# Self-driving floor scrubber-dryer, 500 mm class

**Who needs it**
- Cleaning contractors in shops, hospitals and stations, who can't staff night shifts. Dealers sell and service it.
- It scrubs and dries hard floors alone, and returns to its dock.

**Work**
- 500 mm scrubbing width; at least 1,600 m² an hour on a straight run.
- 2.5 hours of everyday scrubbing on one charge.
- At least 35 litres of clean water and 25 of dirty.
- Picks up loose litter in the same pass, at least 1 litre.
- Sweeps dirt out from along walls. Leaves no wet strip, in turns either.

**Where it must go**
- Through a 900 mm doorway; turns round in a 1.5 m corridor.
- No taller than 1,350 mm; at most 200 kg dry.
- Up an 8° ramp with full tanks.
- Stops before a stair at full speed on a wet floor.

**Handling**
- Can be pushed when switched off. The grip stands 400 N anywhere; an open cover stands 50 N at its edge.
- Cleaners change brushes and wiping rubbers without tools.

**Our dock (fixed)**
- Two charging faces, 96 x 19 mm, 40 mm apart between centres, their middle 392 mm above the floor; 28.8 V, 40 A.
- Clean water enters on the centre line at 313 mm. Dirty water leaves at about 200 mm.

**Environment and standards**
- Indoors, 5 to 40 °C, water, alkaline detergent and grit; no oil.
- IEC 63327; emergency stop to ISO 13850.

**Volume, cost and supply**
- 500 a year; build cost no more than 9,000 dollars.
- Our shop machines, cuts, bends, welds and paints metal, and assembles. Regular suppliers cover castings, forgings, extrusions, plastics, rubber, electronics and bought drives.

## Design

## What the floor and the ramp ask

A 500 mm path at 1,600 m²/h needs 1,600 / (0.5 x 3,600) = 0.89 m/s. A 150 mm wheel at 130 rpm gives 1.02 m/s.

I budget 180 kg dry and 72 kg of water, so 252 kg. On 8° that pulls back with 252 x 9.81 x sin 8° = 344 N. Rolling at 2% adds 49 N. Two wheels must each give 393 / 2 x 0.075 = 14.7 N m. A geared hub motor rated at 18 N m does that.

## Layouts weighed

| Choice | Taken | Rejected, and why |
|---|---|---|
| Scrubbing | two counter-rotating rollers, 100 x 500 mm | Discs push litter aside, so the floor needs sweeping first |
| Drive | two hub motors on one axle, castor in front | One driven front wheel: with the weight centred where the water is, 175 mm ahead of the axle, it carries 40% and needs a friction of 0.40 on the wet ramp. The rear pair needs 0.27 |
| Water | tall tanks above battery and controls | Tanks 300 mm high and 360 wide, behind the battery, add 670 mm of length; the machine no longer turns in the corridor |
| Brush suspension | parallelogram | One 150 mm arm tilts the deck 3.8° for a 10 mm dip; across the 110 mm between rollers, that is a 7 mm difference |
| Skin | vacuum-formed ABS on a steel frame | Injection moulding needs a large steel tool for each shell, spread over only 500 sets a year |

With the axle near the rear, the farthest point in a turn on the spot is a side brush: √(262² + 472²) + 138 = 678 mm. The turning circle is 1,356 mm.

## Keeping the brushes on the floor

Two wide stainless links, one above the other, carry the deck. A 750 N actuator lifts it 40 mm; deck and brushes weigh about 21 kg, or 206 N. The actuator only pulls, so the deck follows the floor by its weight.

Each roller has a 150 W motor and a 3:1 belt: 900 rpm and 1.5 N m. That is 30 N of drag at the bristles, or a friction of 0.29 under half the deck's weight. The board shuts off a jammed motor.

Litter flies over the rear roller into a bin of 531 x 47 x 61 mm inside, 1.5 litres. Two 276 mm side brushes reach 400 mm from the centre line.

## Leaving no wet strip

The squeegee is an arc 706 mm wide that swings 15° each way on a vertical pin, between springs. When the robot turns about a point 300 mm to one side, the outer roller end runs on a radius of 629 mm and the blade's end on 674. At the inner side they reach 202 and 175 mm. The blade covers the wet path even before it swings. Turning on the spot is different: the rollers wet the floor from 196 mm outward, and the blade reaches in only to about 280 mm. So before any turn tighter than 300 mm radius the controller stops the robot, shuts the water, lifts the deck and drives straight on for 650 mm. The last wet floor lies at most 356 mm ahead of the axle and the blade's middle 292 mm behind it, 648 mm in all: the blade has wiped it before the robot turns. That stretch stays unscrubbed. If something unforeseen stands in it, the robot waits over the wet floor; if the way stays blocked, it turns all the same and leaves a wet strip. That stays open: the controller must note the spot and come back to wipe it, or the buyer must agree to it.

A 300 W blower draws air from the top of the dirty tank, and a 38 mm hose brings the soil up. A float shuts the air off when that tank is full. A second pump returns settled water to the clean tank through two filters.

## Water high on three wheels

The wheel carrier is 10 mm steel. With the whole weight on two wheels, each leg takes 1,236 N x 58 mm = 72 N m. Above the axle it is 75 mm wide: 72,000 / 1,250 = 58 MPa; S235 yields at 235.

Square tubes, 40 x 4, carry the tank tray and a crown plate that embraces both tanks. Taken alone, the water of two full tanks would tip sideways at atan(141 / 780) = 10°.

A hard case for the handle is 400 N over one stay, 224 mm behind its first bolt: 90 N m, 105 MPa in a 22 x 4 tube. A 50 N push on the open hood, 550 mm from its hinge, loads the gas strut's 48 mm arm with about 570 N. Toward shut, the strut's 120 N alone would yield to some 10 N at the edge and the hood would fall on hands. So the strut locks when the hood is open: a sprung sleeve on its rod tips onto the tube's end and takes the push. A finger presses it back to shut the hood.

## Stopping

Two sensors see the floor 0.5 m ahead of the castor. Stopping from 1.02 m/s within an estimated 0.33 m takes 1.6 m/s². Braking unloads the rear pair: were all the weight centred like the water, 780 mm up, it would need a friction of 0.53. The true centre of gravity must be worked out; if wet grip falls short, the sensors must look farther ahead or the speed come down. The hub motors have spring-applied brakes, with levers that hold them off for pushing. Left off, they let 252 kg roll down a ramp and leave the stop button without brakes: they must spring back, held off only by a bar at the grip. Still to be worked out are the springs' force, the bar's leverage and the way of two cables that move each lever's end by 39 mm.

One contact of the stop button opens the drive contactor and takes away the driver's enable; the other cuts the brake coils. A pressed safety edge lets the robot only back off.

## Pieces at 500 a year

| Pieces | Material | Process, and what it asks |
|---|---|---|
| Chassis, frame plates and their brackets | S235 | laser, deburr, bend, weld, paint; screw tabs bent from the plates |
| Posts, rails, long spacers, stays | S235 | sawn stock; closed tubes vented |
| Handle | S235 tube | rolled to one radius |
| Control box, lid | galvanised DX51D | laser, deburr, bend; corners sealed |
| Deck, links, bin, yoke, hood hinge | stainless 304 | laser, deburr, bend; they meet detergent |
| Stub shafts; link pins | stainless 303; 420 | turned; ground |
| Housings, pulleys; squeegee beam | 6061-T6 | turned; rolled bar |
| Blades | natural rubber | die-cut flat; the beam gives them their curve |
| Shells, skirt, rim, hood, tank lids | ABS | vacuum formed, then routed; wide screw holes |
| Suction box, dock outlet | ABS | injection moulded; 1° draft, 0.6° on the outlet's core |
| Tanks | HDPE, 6 mm | rotomoulded; fittings welded in |
| Charging bars; insulator | copper; acetal | milled |

Motors, battery, pumps, sensors, computer and castors are bought.

## Power, cables and hoses

The battery holds 25.6 V x 60 Ah = 1,536 Wh. Everyday loads, with the motors pulsed down, add up to an estimated 590 W: 2.6 hours.

One gasketed box holds the power board and wheel driver. 27 cables enter at its rear and 11 at its front. Cables and hoses have slack at the hood, deck and squeegee. Signal plugs differ by pin-out, so a 5 V sensor can't be put on 12 V.

## Assembly and service

The base gets its wheels, lifts, pumps and control box while it is open from above. The upright frame is lowered on two dowels and bolted from below. Then come deck, squeegee carrier, battery, sensors, tanks, skin, handle, hood and squeegee.

The battery slides out to the right. Each roller leaves through a door with two knobs. The rear blade comes free with one latch. Plain screws in the front blade, five, and under the side brushes, one each, would need a key: these have knurled heads, 20 and 16 mm across. With the deck up, there are 60 mm under a side brush's screw. For the front blade, the squeegee comes down on its hose once two knobs are out and two wing nuts loose; its screw heads clear the plate beside them by 5 mm.

## Check

| Target | Verdict |
|---|---|
| 500 mm, 1,600 m²/h | met: 500 mm, 1,840 m²/h |
| 2.5 hours | to be tested; 2.6 by the load budget, using the full charge; 4% is left for ageing and the way to the dock, so it needs a larger battery or smaller loads |
| 35 and 25 litres | met: about 41 and 30 |
| Litter, 1 litre | 1.5 to the brim; the finger holes in the bin's ends start 31 mm up, over only 0.75 litres, so what small litter they lose is to be tested, and they must be closed if a litre won't stay in |
| Wall edges | brushes reach 47 mm past the squeegee, the next widest part; sweeping to be tested |
| No wet strip | straight on and in turns of 300 mm radius or more the blade covers the path; tighter turns are made with the deck up and the floor wiped, and leave 650 mm before them unscrubbed; missed where something keeps those 650 mm blocked: a wet strip stays there; wiping, and drips from the raised deck, to be tested |
| 900 mm doorway | met: 800 over the side brushes |
| 1.5 m corridor | met: about 1,360 at any height of the deck |
| Height 1,350 mm | met: about 1,190 over the stop button |
| 200 kg dry | not shown: 180 is a budget; the pieces' weights must be added up |
| 8° ramp | torque met; wet grip, and tipping with only the dirty tank full, to be worked out from the centre of gravity and tested |
| Stairs | not shown: grip under braking to be worked out, then tested |
| Pushing by hand | missed: with the release levers thrown it can be pushed, but they stay off by themselves; effort to be tested, at the bar too |
| Grip 400 N, cover 50 N | handle stays 105 of 235 MPa; the open cover's lock, specified for 1,000 N, takes 570 N; both to be tested |
| Tool-free changes | met: knobs for the rollers, a latch for the rear blade, hand screws for the side brushes and the front blade; finger room at the hand screws to be tested |
| Dock | positions met; docking, and charging at 28.8 V and 40 A, to be tested |
| 5 to 40 °C, detergent | missed: alkali attacks the bare aluminium of the squeegee's beam, beam plate, end blocks and their feet, and of housings and pulleys: they must be coated or made of stainless; the rest to be tested |
| IEC 63327, ISO 13850 | missed while the release levers can leave the stop button without brakes; the rest to be tested |
| 9,000 dollars | not costed, which must be done before release; formed shells, bent sheet and bought hub motors serve it |

Weak spots:
- Beside a wall, at least 100 mm is swept but not scrubbed.
- Battery, dock and computer leads share a two-way plug. So the first two are cut to 110 mm inside the control box: their own sockets are 93 and 86 mm from where they enter, the computer's 122. A cable tie pulled tight round each, close outside the wall, keeps more from being drawn in. But these two still reach each other's sockets; swapped, they could make the bare charging bars live. Each needs its own kind of plug.
- The board reads its shunts' ground side through the common ground area, which costs accuracy; whether it still tells a jam must be worked out.
- One cable runs close to the control box's edge, and the dock outlet has sharp inside corners, to be rounded before its mould is cut.

Raw laser-cut edges would cut hands and chafe that cable: all are rounded to 0.3 mm as they are deburred, before bending, and the cable is tied to its neighbours, 10 mm clear of the box.

The model that follows has neither the brake levers' return springs nor the bar at the grip with its cables. It can't be released until they are in.

design.py (build123d, millimetres) builds the pieces and their assembly, and ends with product, the parts list, where each made piece names the folder of its shop programs. Its other words: bodies: what moves as one, the first standing still; joins: how the copies of a body hold; joints: a tree, each at 0 in the pose drawn; stops: copies that meet at the end of a range; loops: pins that close a linkage; couples: gears, screws, belts and cables; rolls: how it runs on the floor; springs: their two ends; cables: drawn only; order: each copy with the way it comes from, and how far; show: about six seconds of the product at work; along: threaded on before the wire is fixed; tube: a soft hose that may be pinched shut; carries: the load of its use; yearly: how many are made in a year; spec: the ratings, loads, sizes and flows of such a product; drives: what moves each axis; tools: tool points with their payload. Part 1 of 6:

FILE: design.py
"""Autonomous floor scrubber-dryer, 500 mm class. It drives toward +y; the drive axle lies at y = 0."""

import math
from bisect import bisect
from collections import defaultdict
from functools import cache
from itertools import accumulate

from build123d import *


# ---------------------------------------------------------------- sizes of the skin
WALL = 4  # formed ABS
SEAM_GAP = 1
SIDE_SEAM = 120  # y of the joint between the rear shells and the front shells
SIDE_DRAFT = 3
BODY_FOOT, BODY_TOP = 211, 1000
# z, half width, rear y, front y
BODY_ROWS = [(150, 322, -260, 548), (400, 322, -258, 546), (600, 320, -253, 540), (780, 317, -244, 528), (880, 311, -232, 517),
             (1000, 295, -206, 495), (1090, 282, -188, 475), (1210, 262, -160, 446)]
REAR_FULLNESS = [(150, 0.76, 0.88), (600, 0.70, 0.88), (880, 0.66, 0.86), (1090, 0.58, 0.79), (1210, 0.56, 0.76)]  # z, across, along
FRONT_FULLNESS = [(150, 0.90, 0.89), (600, 0.85, 0.84), (1000, 0.80, 0.80), (1210, 0.79, 0.79)]
WAIST_Z, WAIST_SLOPE = 583, 0.23  # seam between the rear shells: height at the tail, fall toward the front
CREASE_DROP, CREASE_RUN, CREASE_DEPTH = 22, 44, 4  # soft step under that seam
GROOVE_Z, GROOVE_SLOPE, GROOVE_DEPTH = 897, 0.36, 24  # bed of the drain hose
GROOVE_BELOW, GROOVE_ABOVE, GROOVE_FLOOR = 33, 39, 10
GROOVE_FADE, GROOVE_END = (10, 116), 18  # y over which it grows shallower, and its depth at the side seam
GROOVE_RUN_OUT = 42  # in the front shell it runs level, and ends where the plan has narrowed by so much
RECESS_Z, RECESS_SIZE, RECESS_DEPTH, RECESS_FLANK = 289, (300, 80), 20, 30  # round the water port

# inset, z: the skirt's wall from its hem over the shoulder to the neck, inside this plan
SKIRT_PLAN, SKIRT_FULLNESS = (345, -282, 568), ((0.84, 0.90), (0.92, 0.90))
SKIRT_PROFILE = [(-1, 20), (3, 118), (10, 184), (41, 190), (43, 244)]
SKIRT_RADII = (400, 17, 8)
SKIRT_TOP, SKIRT_RISE = 226, 13  # the shoulder is higher at the sides than at the tail
# y, z: its lower edge from the side
SKIRT_HEM = [(-300, 122), (-105, 122, 12), (-45, 48), (78, 48), (88, 106, 8), (362, 106, 8), (372, 86), (600, 86)]

RIM_Z, RIM_Y, RIM_TILT = 1108, -165, 7  # the top face passes through this line and rises toward the front
RIM_ROUND, RIM_LAND, RIM_STEP, RIM_OPENING = 30, 36, 10, 66  # shoulder radius; insets and depth of the hood's seat
HOOD_WALL, HOOD_INSET, HOOD_ROUND, HOOD_CROWN = 3, 52, 22, 8  # heights of the hood count from the rim's top face
CONSOLE_Y, CONSOLE_SIZE, CONSOLE_TOP = 270, (330, 330), 18  # along the top face
DISPLAY_Y, DISPLAY_WINDOW, DISPLAY_SIZE, STOP_Y, STOP_HOLE = 232, (236, 140), (252, 160), 362, 22.5  # IEC 60947-5-1 hole of 22
LINER_Z, LINER_T, LINER_NOTCH = -8, 5, (200, 70)  # the notch clears the hinge and the cables
GUSSET_X, GUSSET_Z, GUSSET_T, GUSSET = (106, 172), 1038, 8, [(-33, 0), (33, 0), (33, 8), (-12, 60), (-20, 60)]  # ribs in the rim's rear corners: along the wall, and inward
CATCH_Y, CATCH_SIZE = 553, (56, 26)
BUFFER_X, BUFFER_INSET = 125, 60.7
HOOD_FRAME, HOOD_SCREW_INSET = (76, 94), 85  # insets of the frame that is glued under the hood
GRIP_Y, GRIP_WINDOW, GRIP_DEPTH = 495, (100, 30), 22  # the flush pull that opens the hood
DISPLAY_HOLES = [(x, y) for x in (-37.5, 37.5) for y in (-37.5, 37.5)]  # VESA 75
SEAL_T, FOAM_SQUEEZE, RUBBER_SQUEEZE = 1.5, 0.5, 0.3  # flat gaskets

# ---------------------------------------------------------------- fittings of the skin
SIDES = (-1, 1)
TAB_WIDTH, LEAD_HOLE, CLIP_HOLE, PORT_HOLE, ELBOW_HOLE = 18, 4.5, 6, 12.5, 25
SHELL_HOLE, SCREW_FLANGE = 6, (9.4, 0.8)  # an M4 screw has 1 mm each way for the tab's bend, and for the shell to grow
THIN_T, LIGHT_T = 1, 2  # sheet of the strainers, and of straps and small frames
MEMBRANE_Z, MEMBRANE_SIZE, MEMBRANE_SCREW_X, MEMBRANE_SLITS, MEMBRANE_T, SLIT = 961, (134, 46), 83, (100, 21), 5, 2.5  # the slit is as narrow as a die cuts it
SOCKET_Y, SOCKET_SIZE, SOCKET_SCREW = -178, (37, 40, 12), (24, -168)  # the charging socket behind it
CAMERA_Z, CAMERA_SIZE, CAMERA_SCREW_X = 699, (62, 27, 25), 22
REAR_CAMERA_Y = -250
FRONT_CAMERA_Y, FRONT_CAMERA_Z = 535, (600, CAMERA_Z)
CONTACT_Y, CONTACT_Z, CONTACT_SIZE, BAR_HEIGHT, BAR_T, INSULATOR_T, BAR_SCREW_X = -263, 392, (96, 59), 19, 12, 10, 32
CONTACT_R, BAR_TAP, INSULATOR_TAP, INSULATOR_SCREWS = 4.5, 9, 14, [(-16, 0), (16, 0)]
TERMINAL, LUG_T = (10, 2, 22), 2  # a copper post behind each bar holds its lug 7 mm clear of the steel: diameter, wall, length
SONAR_X, SONAR_Z, SONAR_HOLE = 107, 432, 17
PORT_Z = 313
OUTLET_SIZE, OUTLET_Z, OUTLET_Y, OUTLET_R = (104, 16), 194, -180, 9
OUTLET_ENDS, OUTLET_SCREW_X, OUTLET_BOSS, VALVE_TAIL, O_RING = (-76, 22), 59, 15, (25, 24), (22, 2)  # from the drain valve
LIDAR_Y, LIDAR_SLOT, LIDAR_Z = 495, (330, 30), 288
HANDLE_D, HANDLE_WALL, HANDLE_R, HANDLE_ANGLE, HANDLE_TILT, HANDLE_CREST = 28, 1.5, 298, 59, 7.5, (0, -250, 1054)
STAY_X, STAY_D, STAY_WALL, STAY_END, STAY_BOLTS, GROMMET_D = 205, 22, 4, 135, (55, 115), 30
LIGHT_Z, LIGHT_HEIGHT, LIGHT_X = 1055, 20, 166
BUMPER_Z, BUMPER_SIZE = 100, (26, 20)
HOSE_D, HOSE_ROOT, HOSE_BORE, HOSE_PITCH, HOSE_CUFF, HOSE_STANDOFF = 28, 24.5, 21, 7, 14, 17
HOSE_END_X, HOSE_CLIPS_X, HOSE_DROP_Y, HOSE_ELBOW_Z = 281, (-222, 0, 251), 205, 568
ELBOW_SPIGOT, INNER_ELBOW, INNER_TAIL = 26, 62, 78  # inside the shell the way turns down through the tray

# ---------------------------------------------------------------- frame
CHASSIS_Z, CHASSIS_T = 236, 8
CHASSIS_TOP = CHASSIS_Z + CHASSIS_T
CHASSIS_HALF = [(135, -205), (230, -150), (276, -50), (276, 390), (215, 470), (70, 498), (45, 528)]
TUBE, TUBE_WALL, TUBE_R, VENT_Z = 40, 4, 6, 30
RAIL_X, RAIL_Y, RAIL_BOLTS, POST_Y, RAIL_WIDTH, RAIL_T = 205, (-130, 400), (-115, 240, 380), (-75, 290), 50, 8
RAIL_TOP = CHASSIS_TOP + RAIL_T
TRAY_Z, TRAY_T = 524, 6
TRAY_TOP = TRAY_Z + TRAY_T
TRAY_HALF = [(110, -220), (205, -180), (272, -85), (286, 30), (286, 310), (245, 430), (160, 488), (60, 505)]
CROWN_Z, CROWN_T = 960, 5
CROWN_TOP = CROWN_Z + CROWN_T
CROWN_HALF = [(70, -176), (150, -158), (230, -98), (256, 0), (256, 290), (215, 405)]
BRACKET_T, HEAVY_T, CHEEK_T, CHEEK_WIDTH, WIDE_CHEEKS = 3, 5, 4, 110, 120
DOWEL_D, DOWEL_LENGTH, RAIL_DOWEL, RAIL_DOWEL_Y, PIN_BITE = 5, 12, 8, 195, 0.03  # ISO 2338 m6, tight in its reamed hole by so much

# ---------------------------------------------------------------- running gear
WHEEL_D, TYRE_WIDTH, WHEEL_X, AXLE_D, AXLE_FLATS, AXLE_LENGTH = 150, 56, 281, 16, 13, 35
CARRIER_X, CARRIER_T, CARRIER_WIDTH = 228, 10, 110
BRAKE_DRUM, LEVER_LENGTH, LEVER_WIDTH, LEVER_T, LEVER_X, LEVER_THROW = 60, 75, 8, 5, 238.5, 30  # pressed down, a lever holds its brake off for pushing
CASTER_Y, CASTER_D, CASTER_TRAIL, CASTER_HEIGHT = 465, 100, 30, 128
CASTER_HOLES = [(x, y) for x in (-35, 35) for y in (-22, 22)]

# ---------------------------------------------------------------- lifts
LIFT, LINK_RUN, LINK_FALL, LINK_PITCH, PIN_D = 40, 148, 25, 38, 10
SINK = 10  # the actuators only pull, and run on by so much: deck and squeegee follow the floor by their weight
LINK_LENGTH, LINK_GAP, BUSH_FLANGE = math.hypot(LINK_RUN, LINK_FALL), 1.4, 1
LINK_WIDTH = CHEEK_WIDTH + 2 * (LINK_GAP + CHEEK_T)
DECK_PIVOT, SQUEEGEE_PIVOT = (62, 162), (25, 105)  # y, z of the lower pins in the hanger
DECK_PIN = (DECK_PIVOT[0] + LINK_RUN, DECK_PIVOT[1] - LINK_FALL)
SQUEEGEE_PIN = (SQUEEGEE_PIVOT[0] - LINK_RUN, SQUEEGEE_PIVOT[1] - LINK_FALL)
TOWER_PIN_Z, EYE_WIDTH, EYE_PLAY, CLIP_X, SPACER_TUBE = 372, 20, 0.5, LINK_WIDTH / 2 + 0.5, (14, 1.5)

# ---------------------------------------------------------------- brush deck
ROLLER_D, ROLLER_LENGTH, ROLLER_Y, ROLLER_Z = 100, 500, (196, 306), 50
DECK_Y, DECK_TOP, DECK_T, DECK_X, SIDE_T = sum(ROLLER_Y) / 2, 120, 4, 255, 6
DECK_ENDS, DECK_KNEE, DECK_EAVE, BIN_RAIL = (86, 364), 176, 100, 18  # litter flies over the rear roller through 16 mm, and down the slope into the bin
MOTOR_Z, MOTOR_HOLES = 156, [(y, z) for y in (-17, 17) for z in (-17, 17)]
PULLEY_D, MOTOR_PULLEY_D, PULLEY_X, PULLEY_WIDTH, PULLEY_FLANGE, PULLEY_HUB = 60, 20, 278, 14, 2.5, 9
RIBS, RIB_PITCH, RIB_ANGLE, RIB_DEPTH, RIB_ROOT, BELT_T = 4, 2.34, 40, 2, 0.5, 1.5  # ISO 9982 PJ
BELT_FACE, ROLLER_BORE, MOTOR_BORE = 10.6, 12.02, 8.02
BEARING, SHAFT_SEAL = (12, 24, 6), (15, 24, 5)  # 6901-2RS, DIN 3760
HOUSING_D, HOUSING_T, HOUSING_SPIGOT, HOUSING_LIP, IDLER_BOSS, IDLER_ROOM = 54, 14, 30, 20, (28, 23), 17
HOUSING_HOLES = [(21 * math.cos(math.radians(a)), 21 * math.sin(math.radians(a))) for a in (90, 210, 330)]
STUB_START, STUB_HEAD, STUB_FLATS, STUB_SEAT, END_FLOAT = 226, 15, 11, 12.005, 1.5  # k5; a roller floats by so much each way
STUB_GRIP = ROLLER_LENGTH / 2 - STUB_START + END_FLOAT
GUARD_X, GUARD_T, GUARD_DEPTH, GUARD_POSTS, GUARD_TUBE = 293.5, 1.5, 26.5, [(-25, 101), (-84, 24)], (8, 1.5)
GUARD_FLAT = [(-92, 17), (-29, 17), (20, MOTOR_Z + 8), (-20, MOTOR_Z + 23), (-92, 61)]  # between its bends
DOOR_WAY, DOOR_KNOB, DOOR_PIN, BIN_KNOB = 96, (30, 100), (44, 84), (116, 94)  # a roller is drawn out through its door; its bristles give
DOOR_HALF = [(26, 16), (53, 44), (53, 88), (38, 110)]
BIN_Y, BIN_Z, BIN_LENGTH, BIN_PLAY = (92, 141), (22, 84), 533, {1: 0.7, -1: 2}  # it goes in from the right; the far window is the wider one
BRUSH_AT, BRUSH_D, BRUSH_ARM_Z, BRUSH_ARM_T = (262, 472), 276, 62, 5
BRUSH_MOTOR_HOLES = [(x, y) for x in (-14, 14) for y in (9, -31)]
SPRAY_TUBE, SPRAY_X, SPRAY_Y, SPRAY_HOLES, JET_D, JET_WAY = (16, 3), 225, 335, range(-210, 211, 60), 1, 6  # it lies on the roof, over the front roller
SPRAY_Z, PLUG_D, PLUG_TAP = DECK_TOP + SPRAY_TUBE[0] / 2, 12, 13  # with its two plugs out it can be brushed through
NIPPLE_X, NIPPLE, NIPPLE_SEAT = 190, (10, 1.5, 22), 5
NIPPLE_END = SPRAY_Y + NIPPLE_SEAT + NIPPLE[2]

# ---------------------------------------------------------------- squeegee; its arcs share one centre
BLADE_SPAN, BLADE_SAG, BLADE_Y, BLADE_HEIGHT, BLADE_T = 706, 125, -292, 51, 4
BLADE_R = round((BLADE_SPAN ** 2 / 4 + BLADE_SAG ** 2) / (2 * BLADE_SAG))
ARC_Y = BLADE_Y + BLADE_R
BLADE_ANGLE = math.degrees(math.asin(BLADE_SPAN / 2 / BLADE_R))
BEAM, BEAM_ANGLE, BEAM_PLATE_T, BEAM_PLATE_R = 30, 34, 4, (508, BLADE_R + 3)
BEAM_R, TAP_DEPTH, FRONT_STRAP_T = BLADE_R - BLADE_T, 14, 1.5
FRONT_BLADE_T, FRONT_ANGLE, FRONT_SCREWS, FRONT_SCREW_Z, NOTCHES = 3, 33, (-30, -15, 6, 15, 30), 36, range(-28, 29, 8)
STRAP_T, STRAP_Z, STRAP_START, STRAP_BITE, HOOK_PIN_D, HOOK_ANGLE = 1.2, (20, 50), -28, 0.2, 5, 30
HOOK_PIN_LENGTH = 40
BLOCK_X, BLOCK_Y, BLOCK_Z, BLOCK_CHAMFER, FOOT_T = (290, 318), -230, 18, 3, 4
BEAM_TOP = BLADE_HEIGHT + BEAM_PLATE_T
YOKE_T, SWING_Y, SWING, THRUST_T = 4, -150, 15, 1.5
SWING_BOSS, SHOULDER = (20, PIN_D + 2, 26), 30  # diameter, bore and length: a bush in each end, on an ISO 7379 screw
SWING_STOP_R, SWING_STOP_D, SWING_SLOT = 62, 13, 14.5  # a screw's head in a curved slot ends the swing
YOKE_TOP = BEAM_TOP + YOKE_T
KNOB_AT, WING_AT, TONGUE = (105, -262), (229, -222), 22
PLATE_SCREWS, PLATE_DOWEL, LEVEL_AT, LEVEL_SIZE = [(88, -276), (122, -269), (256, -212)], (168, -256), (-272, -190), (10, 3)
SUCTION_Y, SUCTION_PORT, SUCTION_SCREW = -257, (62, 18, -273), (48, -263)
SUCTION_BOX, MOULD_WALL, DRAFT = (84, 59, 25), 3, 1
SPOUT_AT, SPOUT_WAY, SPOUT_LENGTH, SPOUT_D, SPOUT_SPIGOT, SPOUT_SEAM = (18, -248, 89), Vector(0.5, 0.5, 0.7).normalized(), 44, 38, 32, 18
GUIDE_AT, GUIDE_D, GUIDE_TRAIL, GUIDE_TOP, GUIDE_FOOT_Y = (188, -160), 46, 12, 95, -235
GUIDE_STEM, GUIDE_SETTING, JAM_NUT = 24, 4, 4  # two nuts on its stem set a guide caster up or down
SPRING_Z, SPRING_HEAD, SPRING_POST = 100, (39, -176), (115, -140)

# ---------------------------------------------------------------- tanks and water
TANK_WIDTH, TANK_HEIGHT, TANK_NECK, TANK_WALL, TANK_R, TANK_MOUTH = 360, 500, 24, 6, 60, 56
DIRTY_Y, DIRTY_LENGTH, CLEAN_Y, CLEAN_LENGTH = 24, 218, 283, 292
LID_WALL, GASKET_T = 3, 3
PIPE_D, PIPE_WALL, SEAL_HOLE, OVERFLOW_TUBE = 40, 2, 48, (25, 2)
FITTING_HOLE, FITTING_FLANGE, FITTING_TAIL, PIPE_THREAD = 28, 36, 35, (20.96, 1.814, 11)  # G1/2 and its length; all that passes a tank's floor is welded in
SUCTION_AT, AIR_AT, DRAIN_AT = (78, 18), (-100, 12), (-14, 88)
DIRTY_FITTINGS, DIRTY_PROBE = [(35, 58)], (120, 85)
CLEAN_FITTINGS, CLEAN_PROBE = [(-50, 283), (50, 283), (100, 215), (0, 215)], (-120, 200)  # two filters, outlet, filling
OVERFLOW_AT, OVERFLOW_WAY, OVERFLOW_HOLE = (-125, 385), (-112, 469), 28  # what overfills the clean tank is led to the floor
CARTRIDGE, FILTER_D, FILTER_SEAT, FILTER_CAP = (28, 64, 250), 82, 14, 16  # a 10 inch cartridge, open at both ends
DIVIDER_AT, DIVIDER_D, DIVIDER_PITCH = (-269, 155), 16, 18  # on the recycling pump's outlet
DIVIDER_SOCKET, DIVIDER_BODY, DIVIDER_TOP = 14, 12, 30
FLOAT_D, FLOAT_SEAT, FLOAT_REACH, FLOAT_RISE, CAGE_RING, CAGE_RING_Z = 35, 28, 42, 50, (33, 2), -9
RING_LEAD_IN, RING_LEAD_ANGLE, RING_LEAD_RADII = 3, 15, (0.3, 2)  # in the air pipe's mouth, ISO 3601-2: length, angle, and its outer and inner edge
DEFLECTOR = (63, 2, 34)  # diameter, wall, length
TANK_STOP, TANK_PLAY = (16, 40), 1  # pins on the tray
CLAMP_Y, CLAMP_WIDTH, CLAMP_SCREW = (0, CLEAN_Y), 40, (RAIL_X, 11)  # on the crown plate, at each side of each tank
BLOWER_HOLES = [(62 * math.cos(math.radians(a)), 62 * math.sin(math.radians(a))) for a in (90, 210, 330)]
ELBOW_Z, ELBOW_REACH, BLOWER_FLANGE = 470, 50, 7  # under the dirty tank
HOSE_WAY, EXHAUST_WAY = (100, -160), (-100, -160)  # where the suction hose and the blower's exhaust pass the chassis

# ---------------------------------------------------------------- hood hinge
HINGE, HOOD_OPEN, NECK_RADII = (-157, 1082), 80, (46, 66)
NECK_LEAN = 6  # the goosenecks' inner edges lean forward, clear of the rim's edge
STRUT_CRANK, STRUT_FOOT = (-105, 1043), (-104, 894)
HINGE_SCREWS = [(x, y) for x in (-36, 36) for y in (86, 116)]  # along the top face

# ---------------------------------------------------------------- supply and controls
BATTERY_SIZE, BATTERY_Y, CRADLE_T, CRADLE_LIP, CRADLE_PLAY = (330, 230, 145), 64, 4, 22, 1.5  # the battery slides out to the right, over the rail
RUNNER_SIZE, RUNNER_Y = (326, 30, 5), 85
BATTERY_Z = CHASSIS_TOP + CRADLE_T + RUNNER_SIZE[2]
POLE_AT, POLE_SIZE = (70, 60), (16, 12)
BUTT_SIZE, BUTT_SCREW_Y, PAD_T, PAD_SQUEEZE = (160, 56), 50, 6, 2  # the angles at its ends, and their foam
BOX_SIZE, BOX_Y, BOX_T, BOX_LIP = (340, 140, 76), 368, 2, 16
BOARD_SIZE, BOARD_X, BOARD_Z = (190, 116), -66, 10
BOARD_HOLES = [(x, y) for x in (-90, 0, 90) for y in (-53, 53)]
BOARD_T = 1.6
MOTOR_PLUGS = {name: (-72 + 26 * k, -46) for k, name in enumerate(("front roller", "rear roller", "blower"))}
LIGHT_PLUGS = {name: (30 + 10 * k, -46) for k, name in enumerate(("recycling pump", "drain valve", "left brush", "right brush", "feed pump", "solenoid valve"))}
LIFT_PLUGS = {"squeegee lift": (46, -22), "deck lift": (72, -22)}
COIL_PLUGS = {name: (-40 + 11 * k, 0) for k, name in enumerate(("main contactor", "charging contactor", "signal strip"))}
SENSOR_PLUGS = {name: (-21 + 10.5 * k, 45) for k, name in enumerate((*(f"sonar {k}" for k in range(1, 7)), "clean probe", "dirty probe"))}
FRONT_DROP_PLUGS = {"left drop": (64, 45), "right drop": (76, 45)}
REAR_DROP_PLUGS = {"left rear drop": (-72.5, 50), "right rear drop": (-60.5, 50)}
PLUGS = {"drive rail": (8, -42), "brakes": (62, -2), "logic rail": (-82, 0), "dock": (-88, -19), "stop button": (-63, 0), "safety edge": (-51, 0), "computer": (-50, 47),
         "computer bus": (84, 32), "driver bus": (84, 21), "driver stop": (84, 10), **MOTOR_PLUGS, **LIGHT_PLUGS, **LIFT_PLUGS, **COIL_PLUGS, **SENSOR_PLUGS, **FRONT_DROP_PLUGS, **REAR_DROP_PLUGS}
DRIVER_X, DRIVER_HOLES = 100, [(x, y) for x in (-45, 45) for y in (-52, 52)]
BOX_SCREWS = [(-120, 0), (-20, 0)]
LID_SCREWS = [(x, y * (BOX_SIZE[1] / 2 + 10)) for x in (-140, 140) for y in SIDES]
BOX_SLOT, SLOT_Z, LID_DRIP, CLINCH_HOLE = (224, 30), 48, 14, 5.4
# the cables that pass the box's rear and front wall, from left to right, and their diameters
REAR_LEADS = {"front roller": 7, "logic rail": 3, "dock": 3, "stop button": 4, "rear roller": 7, "main contactor": 3, "blower": 6, "signal strip": 3, "left rear drop": 3, "sonar 3": 3, "drive minus": 8,
              "recycling pump": 4, "drive plus": 8, "drain valve": 3, "clean probe": 3, "squeegee lift": 4, "deck lift": 4, "dirty probe": 3, "charging contactor": 3, "sonar 4": 3, "feed pump": 4,
              "solenoid valve": 3, "right rear drop": 3, "driver plus": 7, "left wheel": 8, "driver minus": 7, "right wheel": 8}
FRONT_LEADS = {"computer": 5, "sonar 1": 3, "sonar 2": 3, "left brush": 4, "left drop": 3, "computer bus": 5, "right drop": 3, "sonar 5": 3, "sonar 6": 3, "right brush": 4, "safety edge": 3}
ENTRIES = {side: {name: (pitch * (k - (len(leads) - 1) / 2), 6 * (-1) ** (k + 1), d) for k, (name, d) in enumerate(leads.items())} for side, leads, pitch in ((-1, REAR_LEADS, 8), (1, FRONT_LEADS, 16))}
COMPUTER_HOLES = [(x, y) for x in (-88, 88) for y in (-40, 40)]
# units that stand on the chassis by two M5 screws: name, x, y, turn, distance of the screws
UNITS = [("Feed pump", 256, 248, 90, 110), ("Recycling pump", -256, 125, 90, 110), ("Solenoid valve", 250, 362, 90, 76),
         ("Contactor", -125, 256, 0, 56), ("Contactor", 125, 256, 0, 56), ("Fuse block", -256, 300, 90, 76), ("Drain valve", 0, OUTLET_Y, 0, 64), ("Lidar", 0, LIDAR_Y, 0, 80)]
PORTS_AT = (-118, -122)
# The front drop sensors see the floor 0.5 m ahead of the castor; from 1.02 m/s the robot stops within 0.33 m on a wet floor.
# It backs at 0.2 m/s at most, and drives so within 0.5 m of anything that lidar, cameras or sonars see: the safety edge then has the travel to stop it.
DROP_AT, DROP_TILT, DROP_SPLAY, DROP_PITCH, REAR_DROP_AT = (104, 506, 485), 45, 25, 36, (240, -90)
DROP_WINDOW, DROP_WINDOW_AT = (36, 48), (120, 448)
CABLE_HOLE, HOOD_CABLES_AT, CAMERA_CABLES_AT = 26, (82, -154), (0, 446)
CABLE_HOLES, HARNESS_AT = [(side * x, y) for x, y in ((150, -90), (95, 205), (190, 430)) for side in SIDES], (-120, -150)


# ---------------------------------------------------------------- surfaces
def curve(rows, x):
    """The other columns of a table at x, on a smooth curve through its rows."""
    k = min(max(bisect([r[0] for r in rows], x) - 1, 0), len(rows) - 2)
    a, b, before, after = rows[k], rows[k + 1], rows[max(k - 1, 0)], rows[min(k + 2, len(rows) - 1)]
    h = b[0] - a[0]
    t = (x - a[0]) / h
    return [(1 + 2 * t) * (1 - t) ** 2 * a[i] + t * t * (3 - 2 * t) * b[i] + h * t * (1 - t) * ((1 - t) * (b[i] - before[i]) / (b[0] - before[0]) - t * (after[i] - a[i]) / (after[0] - a[0])) for i in range(1, len(a))]


def ease(t):
    t = min(max(t, 0), 1)
    return (1 - math.cos(math.pi * t)) / 2


def steps(*marks):
    """Values from mark to mark: start, largest step, next mark, largest step, next mark, ..."""
    out = [marks[0]]
    for a, step, b in zip(marks[0::2], marks[1::2], marks[2::2]):
        n = math.ceil(abs(b - a) / step - 1e-9)
        out += [a + (b - a) * (k + 1) / n for k in range(n)]
    return out


def both_ways(values):
    return [-v for v in values[:0:-1]] + values


def solve(f, a, b):
    """Where f changes sign between a and b."""
    fa = f(a)
    for _ in range(40):
        m = (a + b) / 2
        a, b = (m, b) if (f(m) > 0) == (fa > 0) else (a, m)
    return (a + b) / 2


def plan(u, half, end, fullness, draft=0, inset=0):
    """A point of a plan outline: u runs from -1 (left side) through 0 (the end at y = end) to 1 (right side)."""
    t, depth = abs(u), end - SIDE_SEAM
    xs = (0, fullness[0] * half, half - abs(depth) * fullness[1] * math.tan(math.radians(draft)), half)
    ys = (end, end, SIDE_SEAM + fullness[1] * depth, SIDE_SEAM)
    x, y = ((1 - t) ** 3 * p[0] + 3 * t * (1 - t) ** 2 * p[1] + 3 * t * t * (1 - t) * p[2] + t ** 3 * p[3] for p in (xs, ys))
    dx, dy = ((1 - t) ** 2 * (p[1] - p[0]) + 2 * t * (1 - t) * (p[2] - p[1]) + t * t * (p[3] - p[2]) for p in (xs, ys))
    k = math.copysign(1, depth) * inset / math.hypot(dx, dy)
    return math.copysign(x + k * dy, u), y - k * dx


def body_plan(u, z, front=False, inset=0):
    half, rear, nose = curve(BODY_ROWS, z)
    return plan(u, half, nose if front else rear, curve(FRONT_FULLNESS if front else REAR_FULLNESS, z), SIDE_DRAFT, inset)


def level(y, z, slope):
    """The height at the tail of the sloping plane through y, z."""
    return z + slope * (y - BODY_ROWS[0][2])


def groove_shape(y, z):
    """1 on the floor of the hose groove, 0 beside it."""
    up = level(y, z, GROOVE_SLOPE) - GROOVE_Z
    reach = GROOVE_ABOVE if up > 0 else GROOVE_BELOW
    return ease((reach - abs(up)) / (reach - GROOVE_FLOOR / 2))


def rear_skin(u, z):
    """The back of the body, with its hose groove, crease and water recess."""
    x, y = body_plan(u, z)
    inset = groove_shape(y, z) * (GROOVE_END + (GROOVE_DEPTH - GROOVE_END) * ease((GROOVE_FADE[1] - y) / (GROOVE_FADE[1] - GROOVE_FADE[0])))
    inset -= CREASE_DEPTH * ease((WAIST_Z - CREASE_DROP - level(y, z, WAIST_SLOPE)) / CREASE_RUN) * ease((GROOVE_FADE[0] - y) / 200)
    x, y = body_plan(u, z, inset=inset)
    w, h = RECESS_SIZE
    inside = h / 2 - math.hypot(max(abs(x) - (w - h) / 2, 0), z - RECESS_Z)
    return x, y + RECESS_DEPTH * ease(inside / RECESS_FLANK), z


def front_skin(u, z):
    narrowing = curve(BODY_ROWS, z)[0] - abs(body_plan(-u, z, True)[0])
    return (*body_plan(-u, z, True, GROOVE_END * groove_shape(SIDE_SEAM, z) * ease(1 - narrowing / GROOVE_RUN_OUT)), z)


def around(s):
    """s runs once round from 0 (tail) over the right side (1) and the nose (2): the half that it lies in, and u there."""
    s = (s + 1) % 4 - 1
    return (False, s) if s <= 1 else (True, 2 - s)


def rounded_path(points, radii):
    """A polyline with rounded corners, as a function of its run; and the runs at which its arcs start and end."""
    edges = corner_edges([(*p, r) for p, r in zip(points, (0, *radii, 0))])[:-1]
    marks = [0, *accumulate(e.length for e in edges)]

    def point(run):
        k = min(bisect(marks, run), len(edges)) - 1
        return tuple(edges[k] @ ((run - marks[k]) / edges[k].length))[:2]
    return point, marks


def skirt_skin(s, inset, z):
    front, u = around(s)
    x, y = plan(u, SKIRT_PLAN[0], SKIRT_PLAN[1 + front], SKIRT_FULLNESS[front], inset=inset)
    return x, y, z + SKIRT_RISE * ease((y - SKIRT_PLAN[1]) / 260) * min(ease((z - 40) / 120), ease((238 - z) / 52))


def top_z(y, below=0):
    return RIM_Z + (y - RIM_Y) * math.tan(math.radians(RIM_TILT)) - below / math.cos(math.radians(RIM_TILT))


TOP = Plane(origin=(0, RIM_Y, RIM_Z), x_dir=(1, 0, 0), z_dir=(0, -math.sin(math.radians(RIM_TILT)), math.cos(math.radians(RIM_TILT))))


def rim_skin(s, inset, below, rise=1):
    """A point of the rim: inset from the body's wall, below the top face; rise runs from 0 under the rim's foot to 1 at that height."""
    front, u = around(s)
    z = RIM_Z
    for _ in range(8):
        x, y = body_plan(u, z, front, inset)
        z = (BODY_TOP - 12) * (1 - rise) + top_z(y, below) * rise
    return x, y, z


def facing(skin, u, v, du=1e-4):
    """A point of a skin, and its outward normal."""
    across, up = Vector(skin(u + du, v)) - Vector(skin(u - du, v)), Vector(skin(u, v + 0.01)) - Vector(skin(u, v - 0.01))
    return Vector(skin(u, v)), (across * 1e3).cross(up * 1e3).normalized()


def land(skin, u, v, depth=0):
    """The tangent plane of a skin: z_dir outward, x_dir level; depth moves it in."""
    p, n = facing(skin, u, v)
    return Plane(origin=p - n * depth, x_dir=Vector(0, 0, 1).cross(n), z_dir=n)


def at_x(skin, x, v, start=0):
    """The spot (skin, u, v) of a skin that lies at x; start is u in the middle of that half."""
    return skin, solve(lambda u: skin(u, v)[0] - x, start - 1, start + 1), v


def at_y(skin, y, v, ends=(0, 1)):
    """The two spots of a skin that lie at y."""
    u = solve(lambda u: skin(u, v)[1] - y, *ends)
    return [(skin, -u, v), (skin, u, v)]


def half_rows(skin, us, rows, depth):
    """Splines across a half shell, depth under its skin. A row is its height at the tail and its slope."""
    out = []
    for k, (height, slope) in enumerate(rows):
        points = []
        for u in us:
            z = height
            for _ in range(8):
                z = height - level(body_plan(u, z)[1], 0, slope)
            p, n = facing(skin, u, z)
            p -= n * depth
            points.append(Vector(p.X, p.Y, height - level(p.Y, 0, slope)) if k in (0, len(rows) - 1) else p)
        out.append(Edge.make_spline(points, parameters=us))
    return out


def half_shell(skin, us, rows):
    return Solid.make_loft([Wire([a, Edge.make_line(a @ 1, b @ 1), b, Edge.make_line(b @ 0, a @ 0)]) for a, b in zip(half_rows(skin, us, rows, 0), half_rows(skin, us, rows, WALL))])


def half_room(skin, us, rows):
    """The room inside a half shell, which is the shape of its forming tool."""
    return Solid.make_loft([Wire([a, Edge.make_line(a @ 1, a @ 0)]) for a in half_rows(skin, us, rows, WALL)])


def ring_body(skin, runs, depth, count=64):
    """A solid through closed outlines of a skin, depth under it; its first and last outlines are flat."""
    wires = []
    for k, v in enumerate(runs):
        outer, normals = zip(*(facing(skin, 4 * i / count, v, 2 / count) for i in range(count)))
        points = [p - n * depth for p, n in zip(outer, normals)]
        if k in (0, len(runs) - 1):
            up = (outer[count // 4] - outer[0]).cross(outer[count // 2] - outer[0]).normalized()
            lift = sum((p - outer[0]).dot(up) for p in points) / count
            points = [p - up * ((p - outer[0]).dot(up) - lift) for p in points]
        wires.append(Wire([Edge.make_spline(points, periodic=True, parameters=list(range(count + 1)))]))
    return Solid.make_loft(wires)


def corner_edges(points, radius=0):
    """The lines and arcs round corners (u, v) or (u, v, radius)."""
    corners, ends = [Vector(p[0], p[1]) for p in points], []
    for k, p in enumerate(points):
        c, r = corners[k], p[2] if len(p) > 2 else radius
        a, b = (corners[k - 1] - c).normalized(), (corners[(k + 1) % len(points)] - c).normalized()
        half = math.acos(max(a.dot(b), -1)) / 2
        ends.append((c + a * (r / math.tan(half)), c + (a + b).normalized() * (r / math.sin(half) - r), c + b * (r / math.tan(half))) if r else (c, c, c))
    edges = []
    for (a, mid, b), (after, _, _) in zip(ends, ends[1:] + ends[:1]):
        edges += [Edge.make_three_point_arc(a, mid, b)] if (a - b).length > 1e-6 else []
        edges += [Edge.make_line(b, after)] if (after - b).length > 1e-6 else []
    return edges


def outline(points, radius=0):
    face = Face(Wire(corner_edges(points, radius)))
    return face if face.normal_at().Z > 0 else -face


def oblong(w, h, r=0, at=(0, 0)):
    """A rectangle with round corners; r of half its height makes a slot."""
    return outline([(at[0] + i * w / 2, at[1] + j * h / 2) for i, j in ((-1, -1), (1, -1), (1, 1), (-1, 1))], r)


def disc(d, at=(0, 0)):
    return Face(Wire([Edge.make_circle(d / 2, Plane((*at, 0)))]))


def prism(face, plane, a, b):
    """A flat face laid on a plane, and extruded from a to b along its normal."""
    return Solid.extrude(plane.offset(a) * face, plane.z_dir * (b - a))


def rod(d, plane, a, b):
    return Solid.make_cylinder(d / 2, b - a, plane.offset(a))


XY, YZ, XZ = Plane.XY, Plane.YZ, Plane.XZ  # XZ looks to the rear: its normal is -y
CUT = Mode.SUBTRACT
REAR_EDGE, FRONT_EDGE = SIDE_SEAM - SEAM_GAP / 2, SIDE_SEAM + SEAM_GAP / 2


def waist(y):
    return WAIST_Z - level(y, 0, WAIST_SLOPE)


LOWER_GRID = (rear_skin, both_ways(steps(0, 0.015, 0.27, 0.03, 0.36, 0.06, 1.02)), [(z, WAIST_SLOPE * ease((z - 260) / 340)) for z in steps(BODY_FOOT - 14, 6, WAIST_Z + 16)])
UPPER_GRID = (rear_skin, both_ways(steps(0, 0.06, 0.66, 0.03, 1.02)), [(z, *curve([(560, 0.42), (800, 0.39), (900, 0.34), (1060, 0)], z)) for z in steps(WAIST_Z - 16, 12, GROOVE_Z - 75, 6, GROOVE_Z - 45, 3, GROOVE_Z + 48, 6, BODY_TOP + 60)])
LOWER_TRIM = [(-300, BODY_FOOT), (REAR_EDGE, BODY_FOOT), (REAR_EDGE, waist(REAR_EDGE) - SEAM_GAP / 2), (-300, waist(-300) - SEAM_GAP / 2)]
UPPER_TRIM = [(-300, waist(-300) + SEAM_GAP / 2), (REAR_EDGE, waist(REAR_EDGE) + SEAM_GAP / 2), (REAR_EDGE, BODY_TOP), (-300, BODY_TOP)]
FRONT_SPANS = {"Lower front shell": (BODY_FOOT, waist(SIDE_SEAM) - SEAM_GAP / 2), "Upper front shell": (waist(SIDE_SEAM) + SEAM_GAP / 2, BODY_TOP)}
GROOVE_SIDE_Z = GROOVE_Z - level(SIDE_SEAM, 0, GROOVE_SLOPE)
FRONT_ROWS = {"Lower front shell": steps(BODY_FOOT - 14, 8, waist(SIDE_SEAM) + 14),
              "Upper front shell": steps(waist(SIDE_SEAM) - 14, 12, GROOVE_SIDE_Z - 75, 6, GROOVE_SIDE_Z - 45, 3, GROOVE_SIDE_Z + 48, 6, GROOVE_SIDE_Z + 78, 12, BODY_TOP + 14)}
FRONT_GRIDS = {name: (front_skin, both_ways(steps(0, 0.06, 1.02)), [(z, 0) for z in rows]) for name, rows in FRONT_ROWS.items()}


SKIRT_PATH, SKIRT_MARKS = rounded_path(SKIRT_PROFILE, SKIRT_RADII)


def skirt_wall(s, run):
    return skirt_skin(s, *SKIRT_PATH(run))


def skirt_run(s, z):
    return solve(lambda run: skirt_wall(s, run)[2] - z, 1, SKIRT_MARKS[-1] - 1)


@cache
def skirt_body(depth):
    m = SKIRT_MARKS
    return ring_body(skirt_wall, steps(1, 10, m[3] - 18, 5, m[3] - 8, 3, m[6] + 4, 5, m[7] - 1), depth)


RIM_RISE = 100  # run of the rim's profile over its wall


@cache
def rim_profile():
    return rounded_path([(0, -RIM_ROUND - RIM_RISE), (0, 0), (RIM_LAND + 2, 0), (RIM_LAND + 12, -RIM_STEP), (RIM_OPENING + 10, -RIM_STEP)], (RIM_ROUND, 10, 8))


def rim_wall(s, run):
    inset, up = rim_profile()[0](run)
    return rim_skin(s, inset, -up) if run >= RIM_RISE else rim_skin(s, 0, RIM_ROUND, run / RIM_RISE)


@cache
def rim_body(depth):
    m = rim_profile()[1]
    return ring_body(rim_wall, steps(1, 6, RIM_RISE - 20, 6, RIM_RISE + 2, 5, m[2] - 6, 2.5, m[-2] + 3, 5, m[-1] - 1), depth, 96)


def top_outline(inset, below=0, flat=TOP):
    """The rim's plan at an inset, as a face in the coordinates of a plane."""
    points = [flat.to_local_coords(Vector(rim_skin(4 * i / 64, inset, below))) for i in range(64)]
    return Face(Wire([Edge.make_spline([Vector(p.X, p.Y) for p in points], periodic=True)]))


# ---------------------------------------------------------------- features
def pad(face, plane, a, b, mode=Mode.ADD):
    """Extrudes a sketch from a to b along the normal of its plane, into the piece that is being built."""
    extrude(plane.offset(a) * face, b - a, dir=plane.z_dir, mode=mode)


def cut(face, plane, a=-2000, b=2000):
    pad(face, plane, a, b, CUT)


def holes(d, points, plane=XY, a=-2000, b=2000):
    add([rod(d, Plane(plane.from_local_coords(p), z_dir=plane.z_dir), a, b) for p in points], mode=CUT)


def turned(profile, plane=XY, mode=Mode.ADD):
    """Revolves a profile of (radius, height) about the normal of a plane."""
    revolve(plane * (XZ * outline(profile)), Axis(plane.origin, plane.z_dir), mode=mode)


def ring(outer, inner, a, b):
    return [(inner / 2, a), (outer / 2, a), (outer / 2, b), (inner / 2, b)]


def hexagon(flats):
    return outline([polar(flats / math.sqrt(3), 60 * k) for k in range(6)])


def polar(r, angle, at=(0, 0)):
    return at[0] + r * math.cos(math.radians(angle)), at[1] + r * math.sin(math.radians(angle))


def pair(p):
    return [(-p[0], *p[1:]), tuple(p)]


def mirrored(half):
    return [*half, *((-p[0], *p[1:]) for p in half[::-1])]


def shifted(points, x=0, y=0):
    return [(p[0] + x, p[1] + y) for p in points]


def beside(points, t):
    """A polyline moved to its left by t, and whether each corner turns left."""
    p = [Vector(q[0], q[1]) for q in points]
    n = [Vector(a.Y - b.Y, b.X - a.X).normalized() for a, b in zip(p, p[1:])]
    n = list(zip([n[0], *n], [*n, n[-1]]))
    return [tuple(q + (a + b) * (t / (1 + a.dot(b))))[:2] for q, (a, b) in zip(p, n)], [a.cross(b).Z > 0 for a, b in n]


def folded(points, t, r=None):
    """The section of a bent sheet that lies to the left of a polyline; r is its inside radius."""
    r = r or t
    other, left = beside(points, t)
    radii = [(r + t, r) if turn else (r, r + t) for turn in left]
    radii[0] = radii[-1] = (0, 0)
    return outline([*((*p, q[0]) for p, q in zip(points, radii)), *((*p, q[1]) for p, q in zip(other[::-1], radii[::-1]))])


def channel(width, start, end, t, r=None):
    """The section of a U whose web's outer face lies at start, and whose legs reach to end."""
    points = [(-width / 2, end), (-width / 2, start), (width / 2, start), (width / 2, end)]
    return folded(points if end > start else points[::-1], t, r)


@cache
def round_body(profile, size, corner, depth=0):
    """A solid with a rounded oblong plan. Its profile of (inset, z, radius) runs up its outside; depth moves the skin in."""
    points, left = beside([(corner - p[0], p[1]) for p in profile], depth)
    points = [(*p, q[2] and q[2] + (-depth if turn else depth)) for p, q, turn in zip(points, profile, left)]
    face = outline([*points, *([(0, points[0][1])] if points[0][0] > 1e-6 else [])])
    w, l = size[0] - 2 * corner, size[1] - 2 * corner
    with BuildPart() as body:
        pad(oblong(w, l), XY, points[0][1], points[-1][1])
        for k, (x, y, run) in enumerate(((w / 2, -l / 2, l), (w / 2, l / 2, w), (-w / 2, l / 2, l), (-w / 2, -l / 2, w))):
            side = Plane((x, y, 0), x_dir=(*polar(1, 90 * k), 0), z_dir=(*polar(1, 90 * k - 90), 0))
            pad(face, side, -run, 0)
            revolve(side.offset(-run) * face, Axis(side.offset(-run).origin, (0, 0, 1)), 90)
    return body.part


def band(skin, spots, height, thickness):
    """A strip that lies on a skin."""
    return loft([land(skin, *spot) * oblong(thickness, height, min(thickness, height) / 3, (thickness / 2 + 0.1, 0)).rotate(Axis.Y, -90) for spot in spots])


def seat(skin, u, v, reach=(-9, 9)):
    """The plane on which a flat tab lies inside a shell."""
    plane = land(skin, u, v, WALL)
    du = TAB_WIDTH / 2 * 1e-3 / (land(skin, u + 1e-3, v, WALL).origin - plane.origin).length
    return plane.offset(min(plane.to_local_coords(land(skin, u + i * du, v + j, WALL).origin).Z for i in (-1, 0, 1) for j in (0, *reach)) - 0.1)


def tab(spot, z, t, r, past=9):
    """A tapped tab, bent from the plate whose underside is at z to lie behind a screw of the skin."""
    h = land(*spot).origin.Z
    up = h > z
    plane = seat(*spot, (z + t + r - h, past) if up else (-3, 9)).offset(-0.15 * (h > BODY_TOP))
    out = Vector(plane.z_dir.X, plane.z_dir.Y, 0)
    lean, h = -plane.z_dir.Z / out.length, plane.origin.Z
    side = Plane((plane.origin.X, plane.origin.Y, 0), x_dir=out, z_dir=out.cross(Vector(0, 0, 1)))
    foot, tip = (z, h + past) if up else (z + t, h - past)
    points = [(lean * (foot - h) - 75, foot), (lean * (foot - h), foot), (lean * (tip - h), tip)]
    pad(folded(points if up else points[::-1], t, r), side, -TAB_WIDTH / 2, TAB_WIDTH / 2)
    holes(4, [(0, 0)], plane, -t - 1, 1)


def pierce(d, spots):
    add([rod(d, land(*spot), -WALL - 4, 4) for spot in spots], mode=CUT)


# ---------------------------------------------------------------- screws of the skin, by shell and by the plate behind them
def neck_spot(y, z):
    s = solve(lambda s: skirt_wall(s, skirt_run(s, z))[1] - y, 0, 2)
    return [(skirt_wall, side * s, skirt_run(s, z)) for side in SIDES]

SKIN_SCREWS = {
    ("Rear skirt", "chassis"): [*(at_x(skirt_wall, x, skirt_run(0.1, 203)) for x in (-100, 100)), *neck_spot(-30, 216), *neck_spot(75, 216)],
    ("Front skirt", "chassis"): [*neck_spot(175, 216), *neck_spot(300, 216), *(at_x(skirt_wall, x, skirt_run(2, 216), 2) for x in (-150, 150))],
    ("Lower rear shell", "chassis"): at_y(rear_skin, -72, 272),
    ("Lower rear shell", "tray"): [at_x(rear_skin, -22, 568), *(at_x(rear_skin, x, 553) for x in (-207, 207)), *at_y(rear_skin, -20, 498)],
    ("Upper rear shell", "tray"): at_y(rear_skin, 85, 552),
    ("Upper rear shell", "crown"): [*(at_x(rear_skin, x, 976) for x in (-112, 112)), *at_y(rear_skin, -40, 980)],
    ("Lower front shell", "chassis"): [*at_y(front_skin, 230, 272), *at_y(front_skin, 370, 272)],
    ("Lower front shell", "tray"): [*at_y(front_skin, 290, 480), *(at_x(front_skin, x, 480) for x in (-60, 60))],
    ("Upper front shell", "tray"): [*at_y(front_skin, 240, 552), *(at_x(front_skin, x, 552) for x in (-110, 110))],
    ("Upper front shell", "crown"): at_y(front_skin, 200, 980),
    ("Rim", "crown"): [*at_y(rear_skin, 10, 1014), *at_y(front_skin, 270, 1014)],
}
REAR_SONARS = [at_x(rear_skin, x, SONAR_Z) for x in (-SONAR_X, SONAR_X)]
FRONT_SONARS = [*(at_x(front_skin, x, SONAR_Z) for x in (-170, 170)), *at_y(front_skin, 330, SONAR_Z)]
MEMBRANE_SCREWS = [at_x(rear_skin, x, MEMBRANE_Z) for x in (-MEMBRANE_SCREW_X, MEMBRANE_SCREW_X)]
PORT_SPOT = (rear_skin, 0, PORT_Z)
LIGHT_LEAD, EDGE_LEAD = at_x(rear_skin, 86, LIGHT_Z), at_x(skirt_wall, 150, skirt_run(1.8, BUMPER_Z), 2)
ELBOW_SPOT = at_y(front_skin, HOSE_DROP_Y, HOSE_ELBOW_Z)[1]


def screws_of(name):
    return [spot for key, spots in SKIN_SCREWS.items() if name in key for spot in spots]


def unit_holes(x, y, turn, pitch):
    return [polar(side * pitch / 2, turn, (x, y)) for side in SIDES]


BUTT_SCREWS = [(0, BATTERY_Y + side * BUTT_SCREW_Y) for side in SIDES]
DROP_SCREWS = [p for at in pair(REAR_DROP_AT) for p in unit_holes(*at, 90, DROP_PITCH)]
OUTLET_SCREWS = pair((OUTLET_SCREW_X, OUTLET_Y))
CLAMP_SCREWS = [p for y in CLAMP_Y for side in SIDES for p in pair((CLAMP_SCREW[0], y + side * CLAMP_SCREW[1]))]


# ---------------------------------------------------------------- base, welded
@cache
def make_chassis():
    with BuildPart() as p:
        pad(outline(mirrored(CHASSIS_HALF), 12), XY, CHASSIS_Z, CHASSIS_TOP)
        for spot in screws_of("chassis"):
            tab(spot, CHASSIS_Z, CHASSIS_T, 10, past=9 if spot[0] is not skirt_wall else 8)
        for y in (DECK_PIN[0], SQUEEGEE_PIN[0]):
            cut(oblong(74, 42, 6, (17, y)), XY, CHASSIS_Z - 1, CHASSIS_TOP + 1)  # ways for the lift actuators
        through = dict(a=CHASSIS_Z - 1, b=CHASSIS_TOP + 1)
        holes(9, [(side * RAIL_X, y) for side in SIDES for y in RAIL_BOLTS], **through)
        holes(RAIL_DOWEL - PIN_BITE, pair((RAIL_X, RAIL_DOWEL_Y)), **through)
        holes(OVERFLOW_HOLE, [OVERFLOW_WAY], **through)
        holes(5, [hole for unit in UNITS for hole in unit_holes(*unit[1:])], **through)
        holes(4, [*shifted(DRIVER_HOLES, DRIVER_X, BOX_Y), *shifted(BOX_SCREWS, 0, BOX_Y), *DROP_SCREWS, *OUTLET_SCREWS], **through)
        holes(CABLE_HOLE, [*CABLE_HOLES, (0, OUTLET_Y)], **through)
        holes(58, [HOSE_WAY], **through)
        holes(SEAL_HOLE, [EXHAUST_WAY], **through)
    return p.part


@cache
def make_axle_carrier():
    """Origin on the wheels' axis. Each leg has a slot for the flats of a hub motor's axle."""
    top, half = CHASSIS_Z - WHEEL_D / 2, CARRIER_WIDTH / 2
    with BuildPart() as p:
        pad(channel(2 * CARRIER_X, top, -24, CARRIER_T, 12), XZ, -half, half)
        pad(outline(mirrored([(32, -24, 10), (half, top - 50, 20), (half, top + 1)])), YZ, -300, 300, Mode.INTERSECT)
        cut((disc(AXLE_D) + oblong(AXLE_D, 30, at=(0, -15))) & oblong(AXLE_FLATS + 0.4, 80), YZ)
    return p.part


def pin_pair(lower):
    return [lower, (lower[0], lower[1] + LINK_PITCH)]


def cheeks(width, back, front, side, pins):
    """A U that stands on end: its web lies at y = back, side is the outline of its cheeks."""
    pad(channel(width, back, front, CHEEK_T), XY, min(p[1] for p in side), max(p[1] for p in side))
    pad(outline(side), YZ, -width, width, Mode.INTERSECT)
    holes(PIN_D, pins, YZ)


@cache
def make_link_hanger():
    top = CHASSIS_Z - CARRIER_T
    with BuildPart() as p:
        cheeks(CHEEK_WIDTH, -12, 92, [(-13, top), (-13, 172), (8, 172, 4), (8, 88, 12), (42, 88, 12), (78, 150, 12), (78, 216, 12), (52, 216, 4), (52, top)], [*pin_pair(DECK_PIVOT), *pin_pair(SQUEEGEE_PIVOT)])
    return p.part


@cache
def make_lift_tower():
    """Origin on the chassis, under the actuator's pin."""
    h = TOWER_PIN_Z - CHASSIS_TOP
    with BuildPart() as p:
        cheeks(WIDE_CHEEKS, -28, 22, [(-29, 0), (21, 0), (21, h + 16, 12), (-29, h + 16)], [(0, h)])
    return p.part


@cache
def make_caster_riser():
    with BuildPart() as p:
        pad(channel(130, 0, CHASSIS_Z - CASTER_HEIGHT, CHASSIS_T, 10), XZ, -34, 34)
        holes(9, CASTER_HOLES)
    return p.part


# ---------------------------------------------------------------- upright frame, welded
def tube_section():
    return oblong(TUBE, TUBE, TUBE_R) - oblong(TUBE - 2 * TUBE_WALL, TUBE - 2 * TUBE_WALL, TUBE_R - TUBE_WALL)


@cache
def make_rail():
    with BuildPart() as p:
        pad(oblong(RAIL_WIDTH, RAIL_T), XZ, -RAIL_Y[1], -RAIL_Y[0])
        holes(8, [(0, y) for y in RAIL_BOLTS])
        holes(RAIL_DOWEL + 0.2, [(0, RAIL_DOWEL_Y)])
        holes(6, BUTT_SCREWS)
    return p.part


POST_LENGTH, TOP_RAIL_Y = CROWN_Z - RAIL_TOP - TUBE, (POST_Y[0] - TUBE / 2, POST_Y[1] + TUBE / 2)
TIP_WAY, TIP_WAYS = 8, [(0, y) for x, y in CLAMP_SCREWS if x > 0]  # for the tips of the tank clamps' screws; they vent the tube too


@cache
def make_top_rail():
    with BuildPart() as p:
        pad(tube_section(), XZ, -TOP_RAIL_Y[1], -TOP_RAIL_Y[0])
        holes(TIP_WAY, TIP_WAYS, a=0)
    return p.part


@cache
def make_post():
    with BuildPart() as p:
        pad(tube_section(), XY, 0, POST_LENGTH)
        holes(4.5, [(0, VENT_Z)], XZ, 0, TUBE)  # vent for welding
    return p.part


@cache
def make_tank_tray():
    through = dict(a=TRAY_Z - 1, b=TRAY_TOP + 1)
    with BuildPart() as p:
        pad(outline(mirrored(TRAY_HALF), 12), XY, TRAY_Z, TRAY_TOP)
        for spot in screws_of("tray"):
            tab(spot, TRAY_Z, TRAY_T, 8)
        for at in ((side * RAIL_X, y) for side in SIDES for y in POST_Y):
            cut(oblong(TUBE + 0.4, TUBE + 0.4, TUBE_R, at), XY, **through)
        holes(SEAL_HOLE + 10, [AIR_AT], **through)
        body, tail = SEAL_HOLE / 2 + 3, ELBOW_REACH + 3  # the dirty tank's elbow and tee go down through these windows
        cut(Pos(SUCTION_AT) * outline(mirrored([(body, -tail, 8), (body, body, body - 1)])), XY, **through)
        cut(Pos(DRAIN_AT) * outline([(-tail, 16, 6), (-tail, -16, 6), (-body, -16, 3), (-16, -body, 3), (-16, -tail, 6), (16, -tail, 6), (16, -body, 3), (body, -16, 10), (body, body, 22), (-16, body, 10), (-body, 16, 3)]), XY, **through)
        holes(FITTING_FLANGE + 6, [*DIRTY_FITTINGS, DIRTY_PROBE, *CLEAN_FITTINGS, CLEAN_PROBE], **through)
        holes(OVERFLOW_TUBE[0] + 7, [OVERFLOW_AT], **through)
        holes(5, shifted(BLOWER_HOLES, *AIR_AT), **through)
        holes(CABLE_HOLE, [*pair(HARNESS_AT), CAMERA_CABLES_AT], **through)  # ways for the harness
        cut(oblong(54, 94, 14, (-243, HOSE_DROP_Y - 30)), XY, **through)  # way for the inner elbow
    return p.part


@cache
def make_crown_plate():
    """The top of the upright frame. It embraces both tanks, and carries the hood's hinge."""
    rear, front = DIRTY_Y - DIRTY_LENGTH / 2 - 3, CLEAN_Y + CLEAN_LENGTH / 2 + 3
    through = dict(a=CROWN_Z - 1, b=CROWN_TOP + 1)
    with BuildPart() as p:
        pad(outline(mirrored(CROWN_HALF), 8), XY, CROWN_Z, CROWN_TOP)
        for spot in screws_of("crown"):
            tab(spot, CROWN_Z, CROWN_T, CROWN_T, 12)
        cut(oblong(TANK_WIDTH + 6, front - rear, TANK_R + 3, (0, (front + rear) / 2)), XY, **through)
        cut(oblong(26, 56, 8, (0, rear - 10)), XY, **through)  # way for the gas strut
        holes(4, [*unit_holes(*PORTS_AT, 0, 66), *pair(SOCKET_SCREW)], **through)
        holes(5, CLAMP_SCREWS, **through)
        holes(CABLE_HOLE, pair(HOOD_CABLES_AT), **through)  # ways for the hood's cables
    return p.part


@cache
def make_hinge_tower():
    with BuildPart() as p:
        cheeks(CHEEK_WIDTH, -176, -100, [(-177, CROWN_TOP), (-124, CROWN_TOP), (-146, 1034, 20), (-146, HINGE[1] + 11, 10), (-167, HINGE[1] + 11, 10), (-167, 1046), (-160, 1046, 3), (-160, 1040, 3), (-177, 1040)], [HINGE])
    return p.part


@cache
def make_strut_foot():
    with BuildPart() as p:
        cheeks(WIDE_CHEEKS, -134, -88, [(-135, CROWN_Z), (-135, STRUT_FOOT[1] - 14), (-89, STRUT_FOOT[1] - 14, 12), (-89, CROWN_Z)], [STRUT_FOOT])
    return p.part


HANDLE_PLANE = Plane(HANDLE_CREST, x_dir=(1, 0, 0), z_dir=(0, math.sin(math.radians(HANDLE_TILT)), math.cos(math.radians(HANDLE_TILT))))


def on_handle(angle):
    """The plane across the handle, so many degrees to the right of its crest."""
    at = HANDLE_PLANE.from_local_coords(polar(HANDLE_R, angle - 90, (0, HANDLE_R)))
    return Plane(at, x_dir=HANDLE_PLANE.z_dir, z_dir=HANDLE_PLANE.from_local_coords(polar(1, angle)) - HANDLE_PLANE.origin)


STAY_ANGLE = math.degrees(math.asin(STAY_X / HANDLE_R))
STAY_JOINT = on_handle(STAY_ANGLE)
STAY_Z = STAY_JOINT.origin.Z


@cache
def make_handle_bracket():
    """Origin on the crown plate, between the two bolts; the stay lies against the face x = 0."""
    h, half = STAY_Z - CROWN_TOP, (STAY_BOLTS[1] - STAY_BOLTS[0]) / 2
    with BuildPart() as p:
        pad(folded([(-HEAVY_T, h + 20), (-HEAVY_T, 0), (34, 0)], HEAVY_T), XZ, -60, 60)
        pad(outline(mirrored([(60, -1), (60, 20, 10), (half + 16, h + 16, 12)])), YZ, -50, 50, Mode.INTERSECT)
        holes(6.6, pair((half, h)), YZ)
    return p.part


@cache
def make_camera_bracket():
    """Origin on the tray, under the face that the cameras lie on; they look toward -y."""
    top = CAMERA_Z - TRAY_TOP + 16
    with BuildPart() as p:
        pad(folded([(0, top), (0, 0), (44, 0)], BRACKET_T), YZ, -34, 34)
        for z in FRONT_CAMERA_Z:
            holes(4.5, pair((CAMERA_SCREW_X, z - TRAY_TOP)), XZ)
            holes(14, [(0, z - TRAY_TOP)], XZ)
    return p.part


DROP_FACE = Plane((0, 0, 0), x_dir=(1, 0, 0), z_dir=(0, *polar(1, DROP_TILT - 90)))


@cache
def make_drop_bracket():
    """It hangs under the tray. Origin under the middle of its sensor, which looks forward and down."""
    top, knee, foot = TRAY_Z - DROP_AT[2], polar(18, DROP_TILT), polar(-14, DROP_TILT)
    with BuildPart() as p:
        pad(folded([foot, knee, (knee[0], top), (-45, top)], BRACKET_T), YZ, -25, 25)
        holes(4, pair((DROP_PITCH / 2, 0)), DROP_FACE, -BRACKET_T - 1, 1)
    return p.part
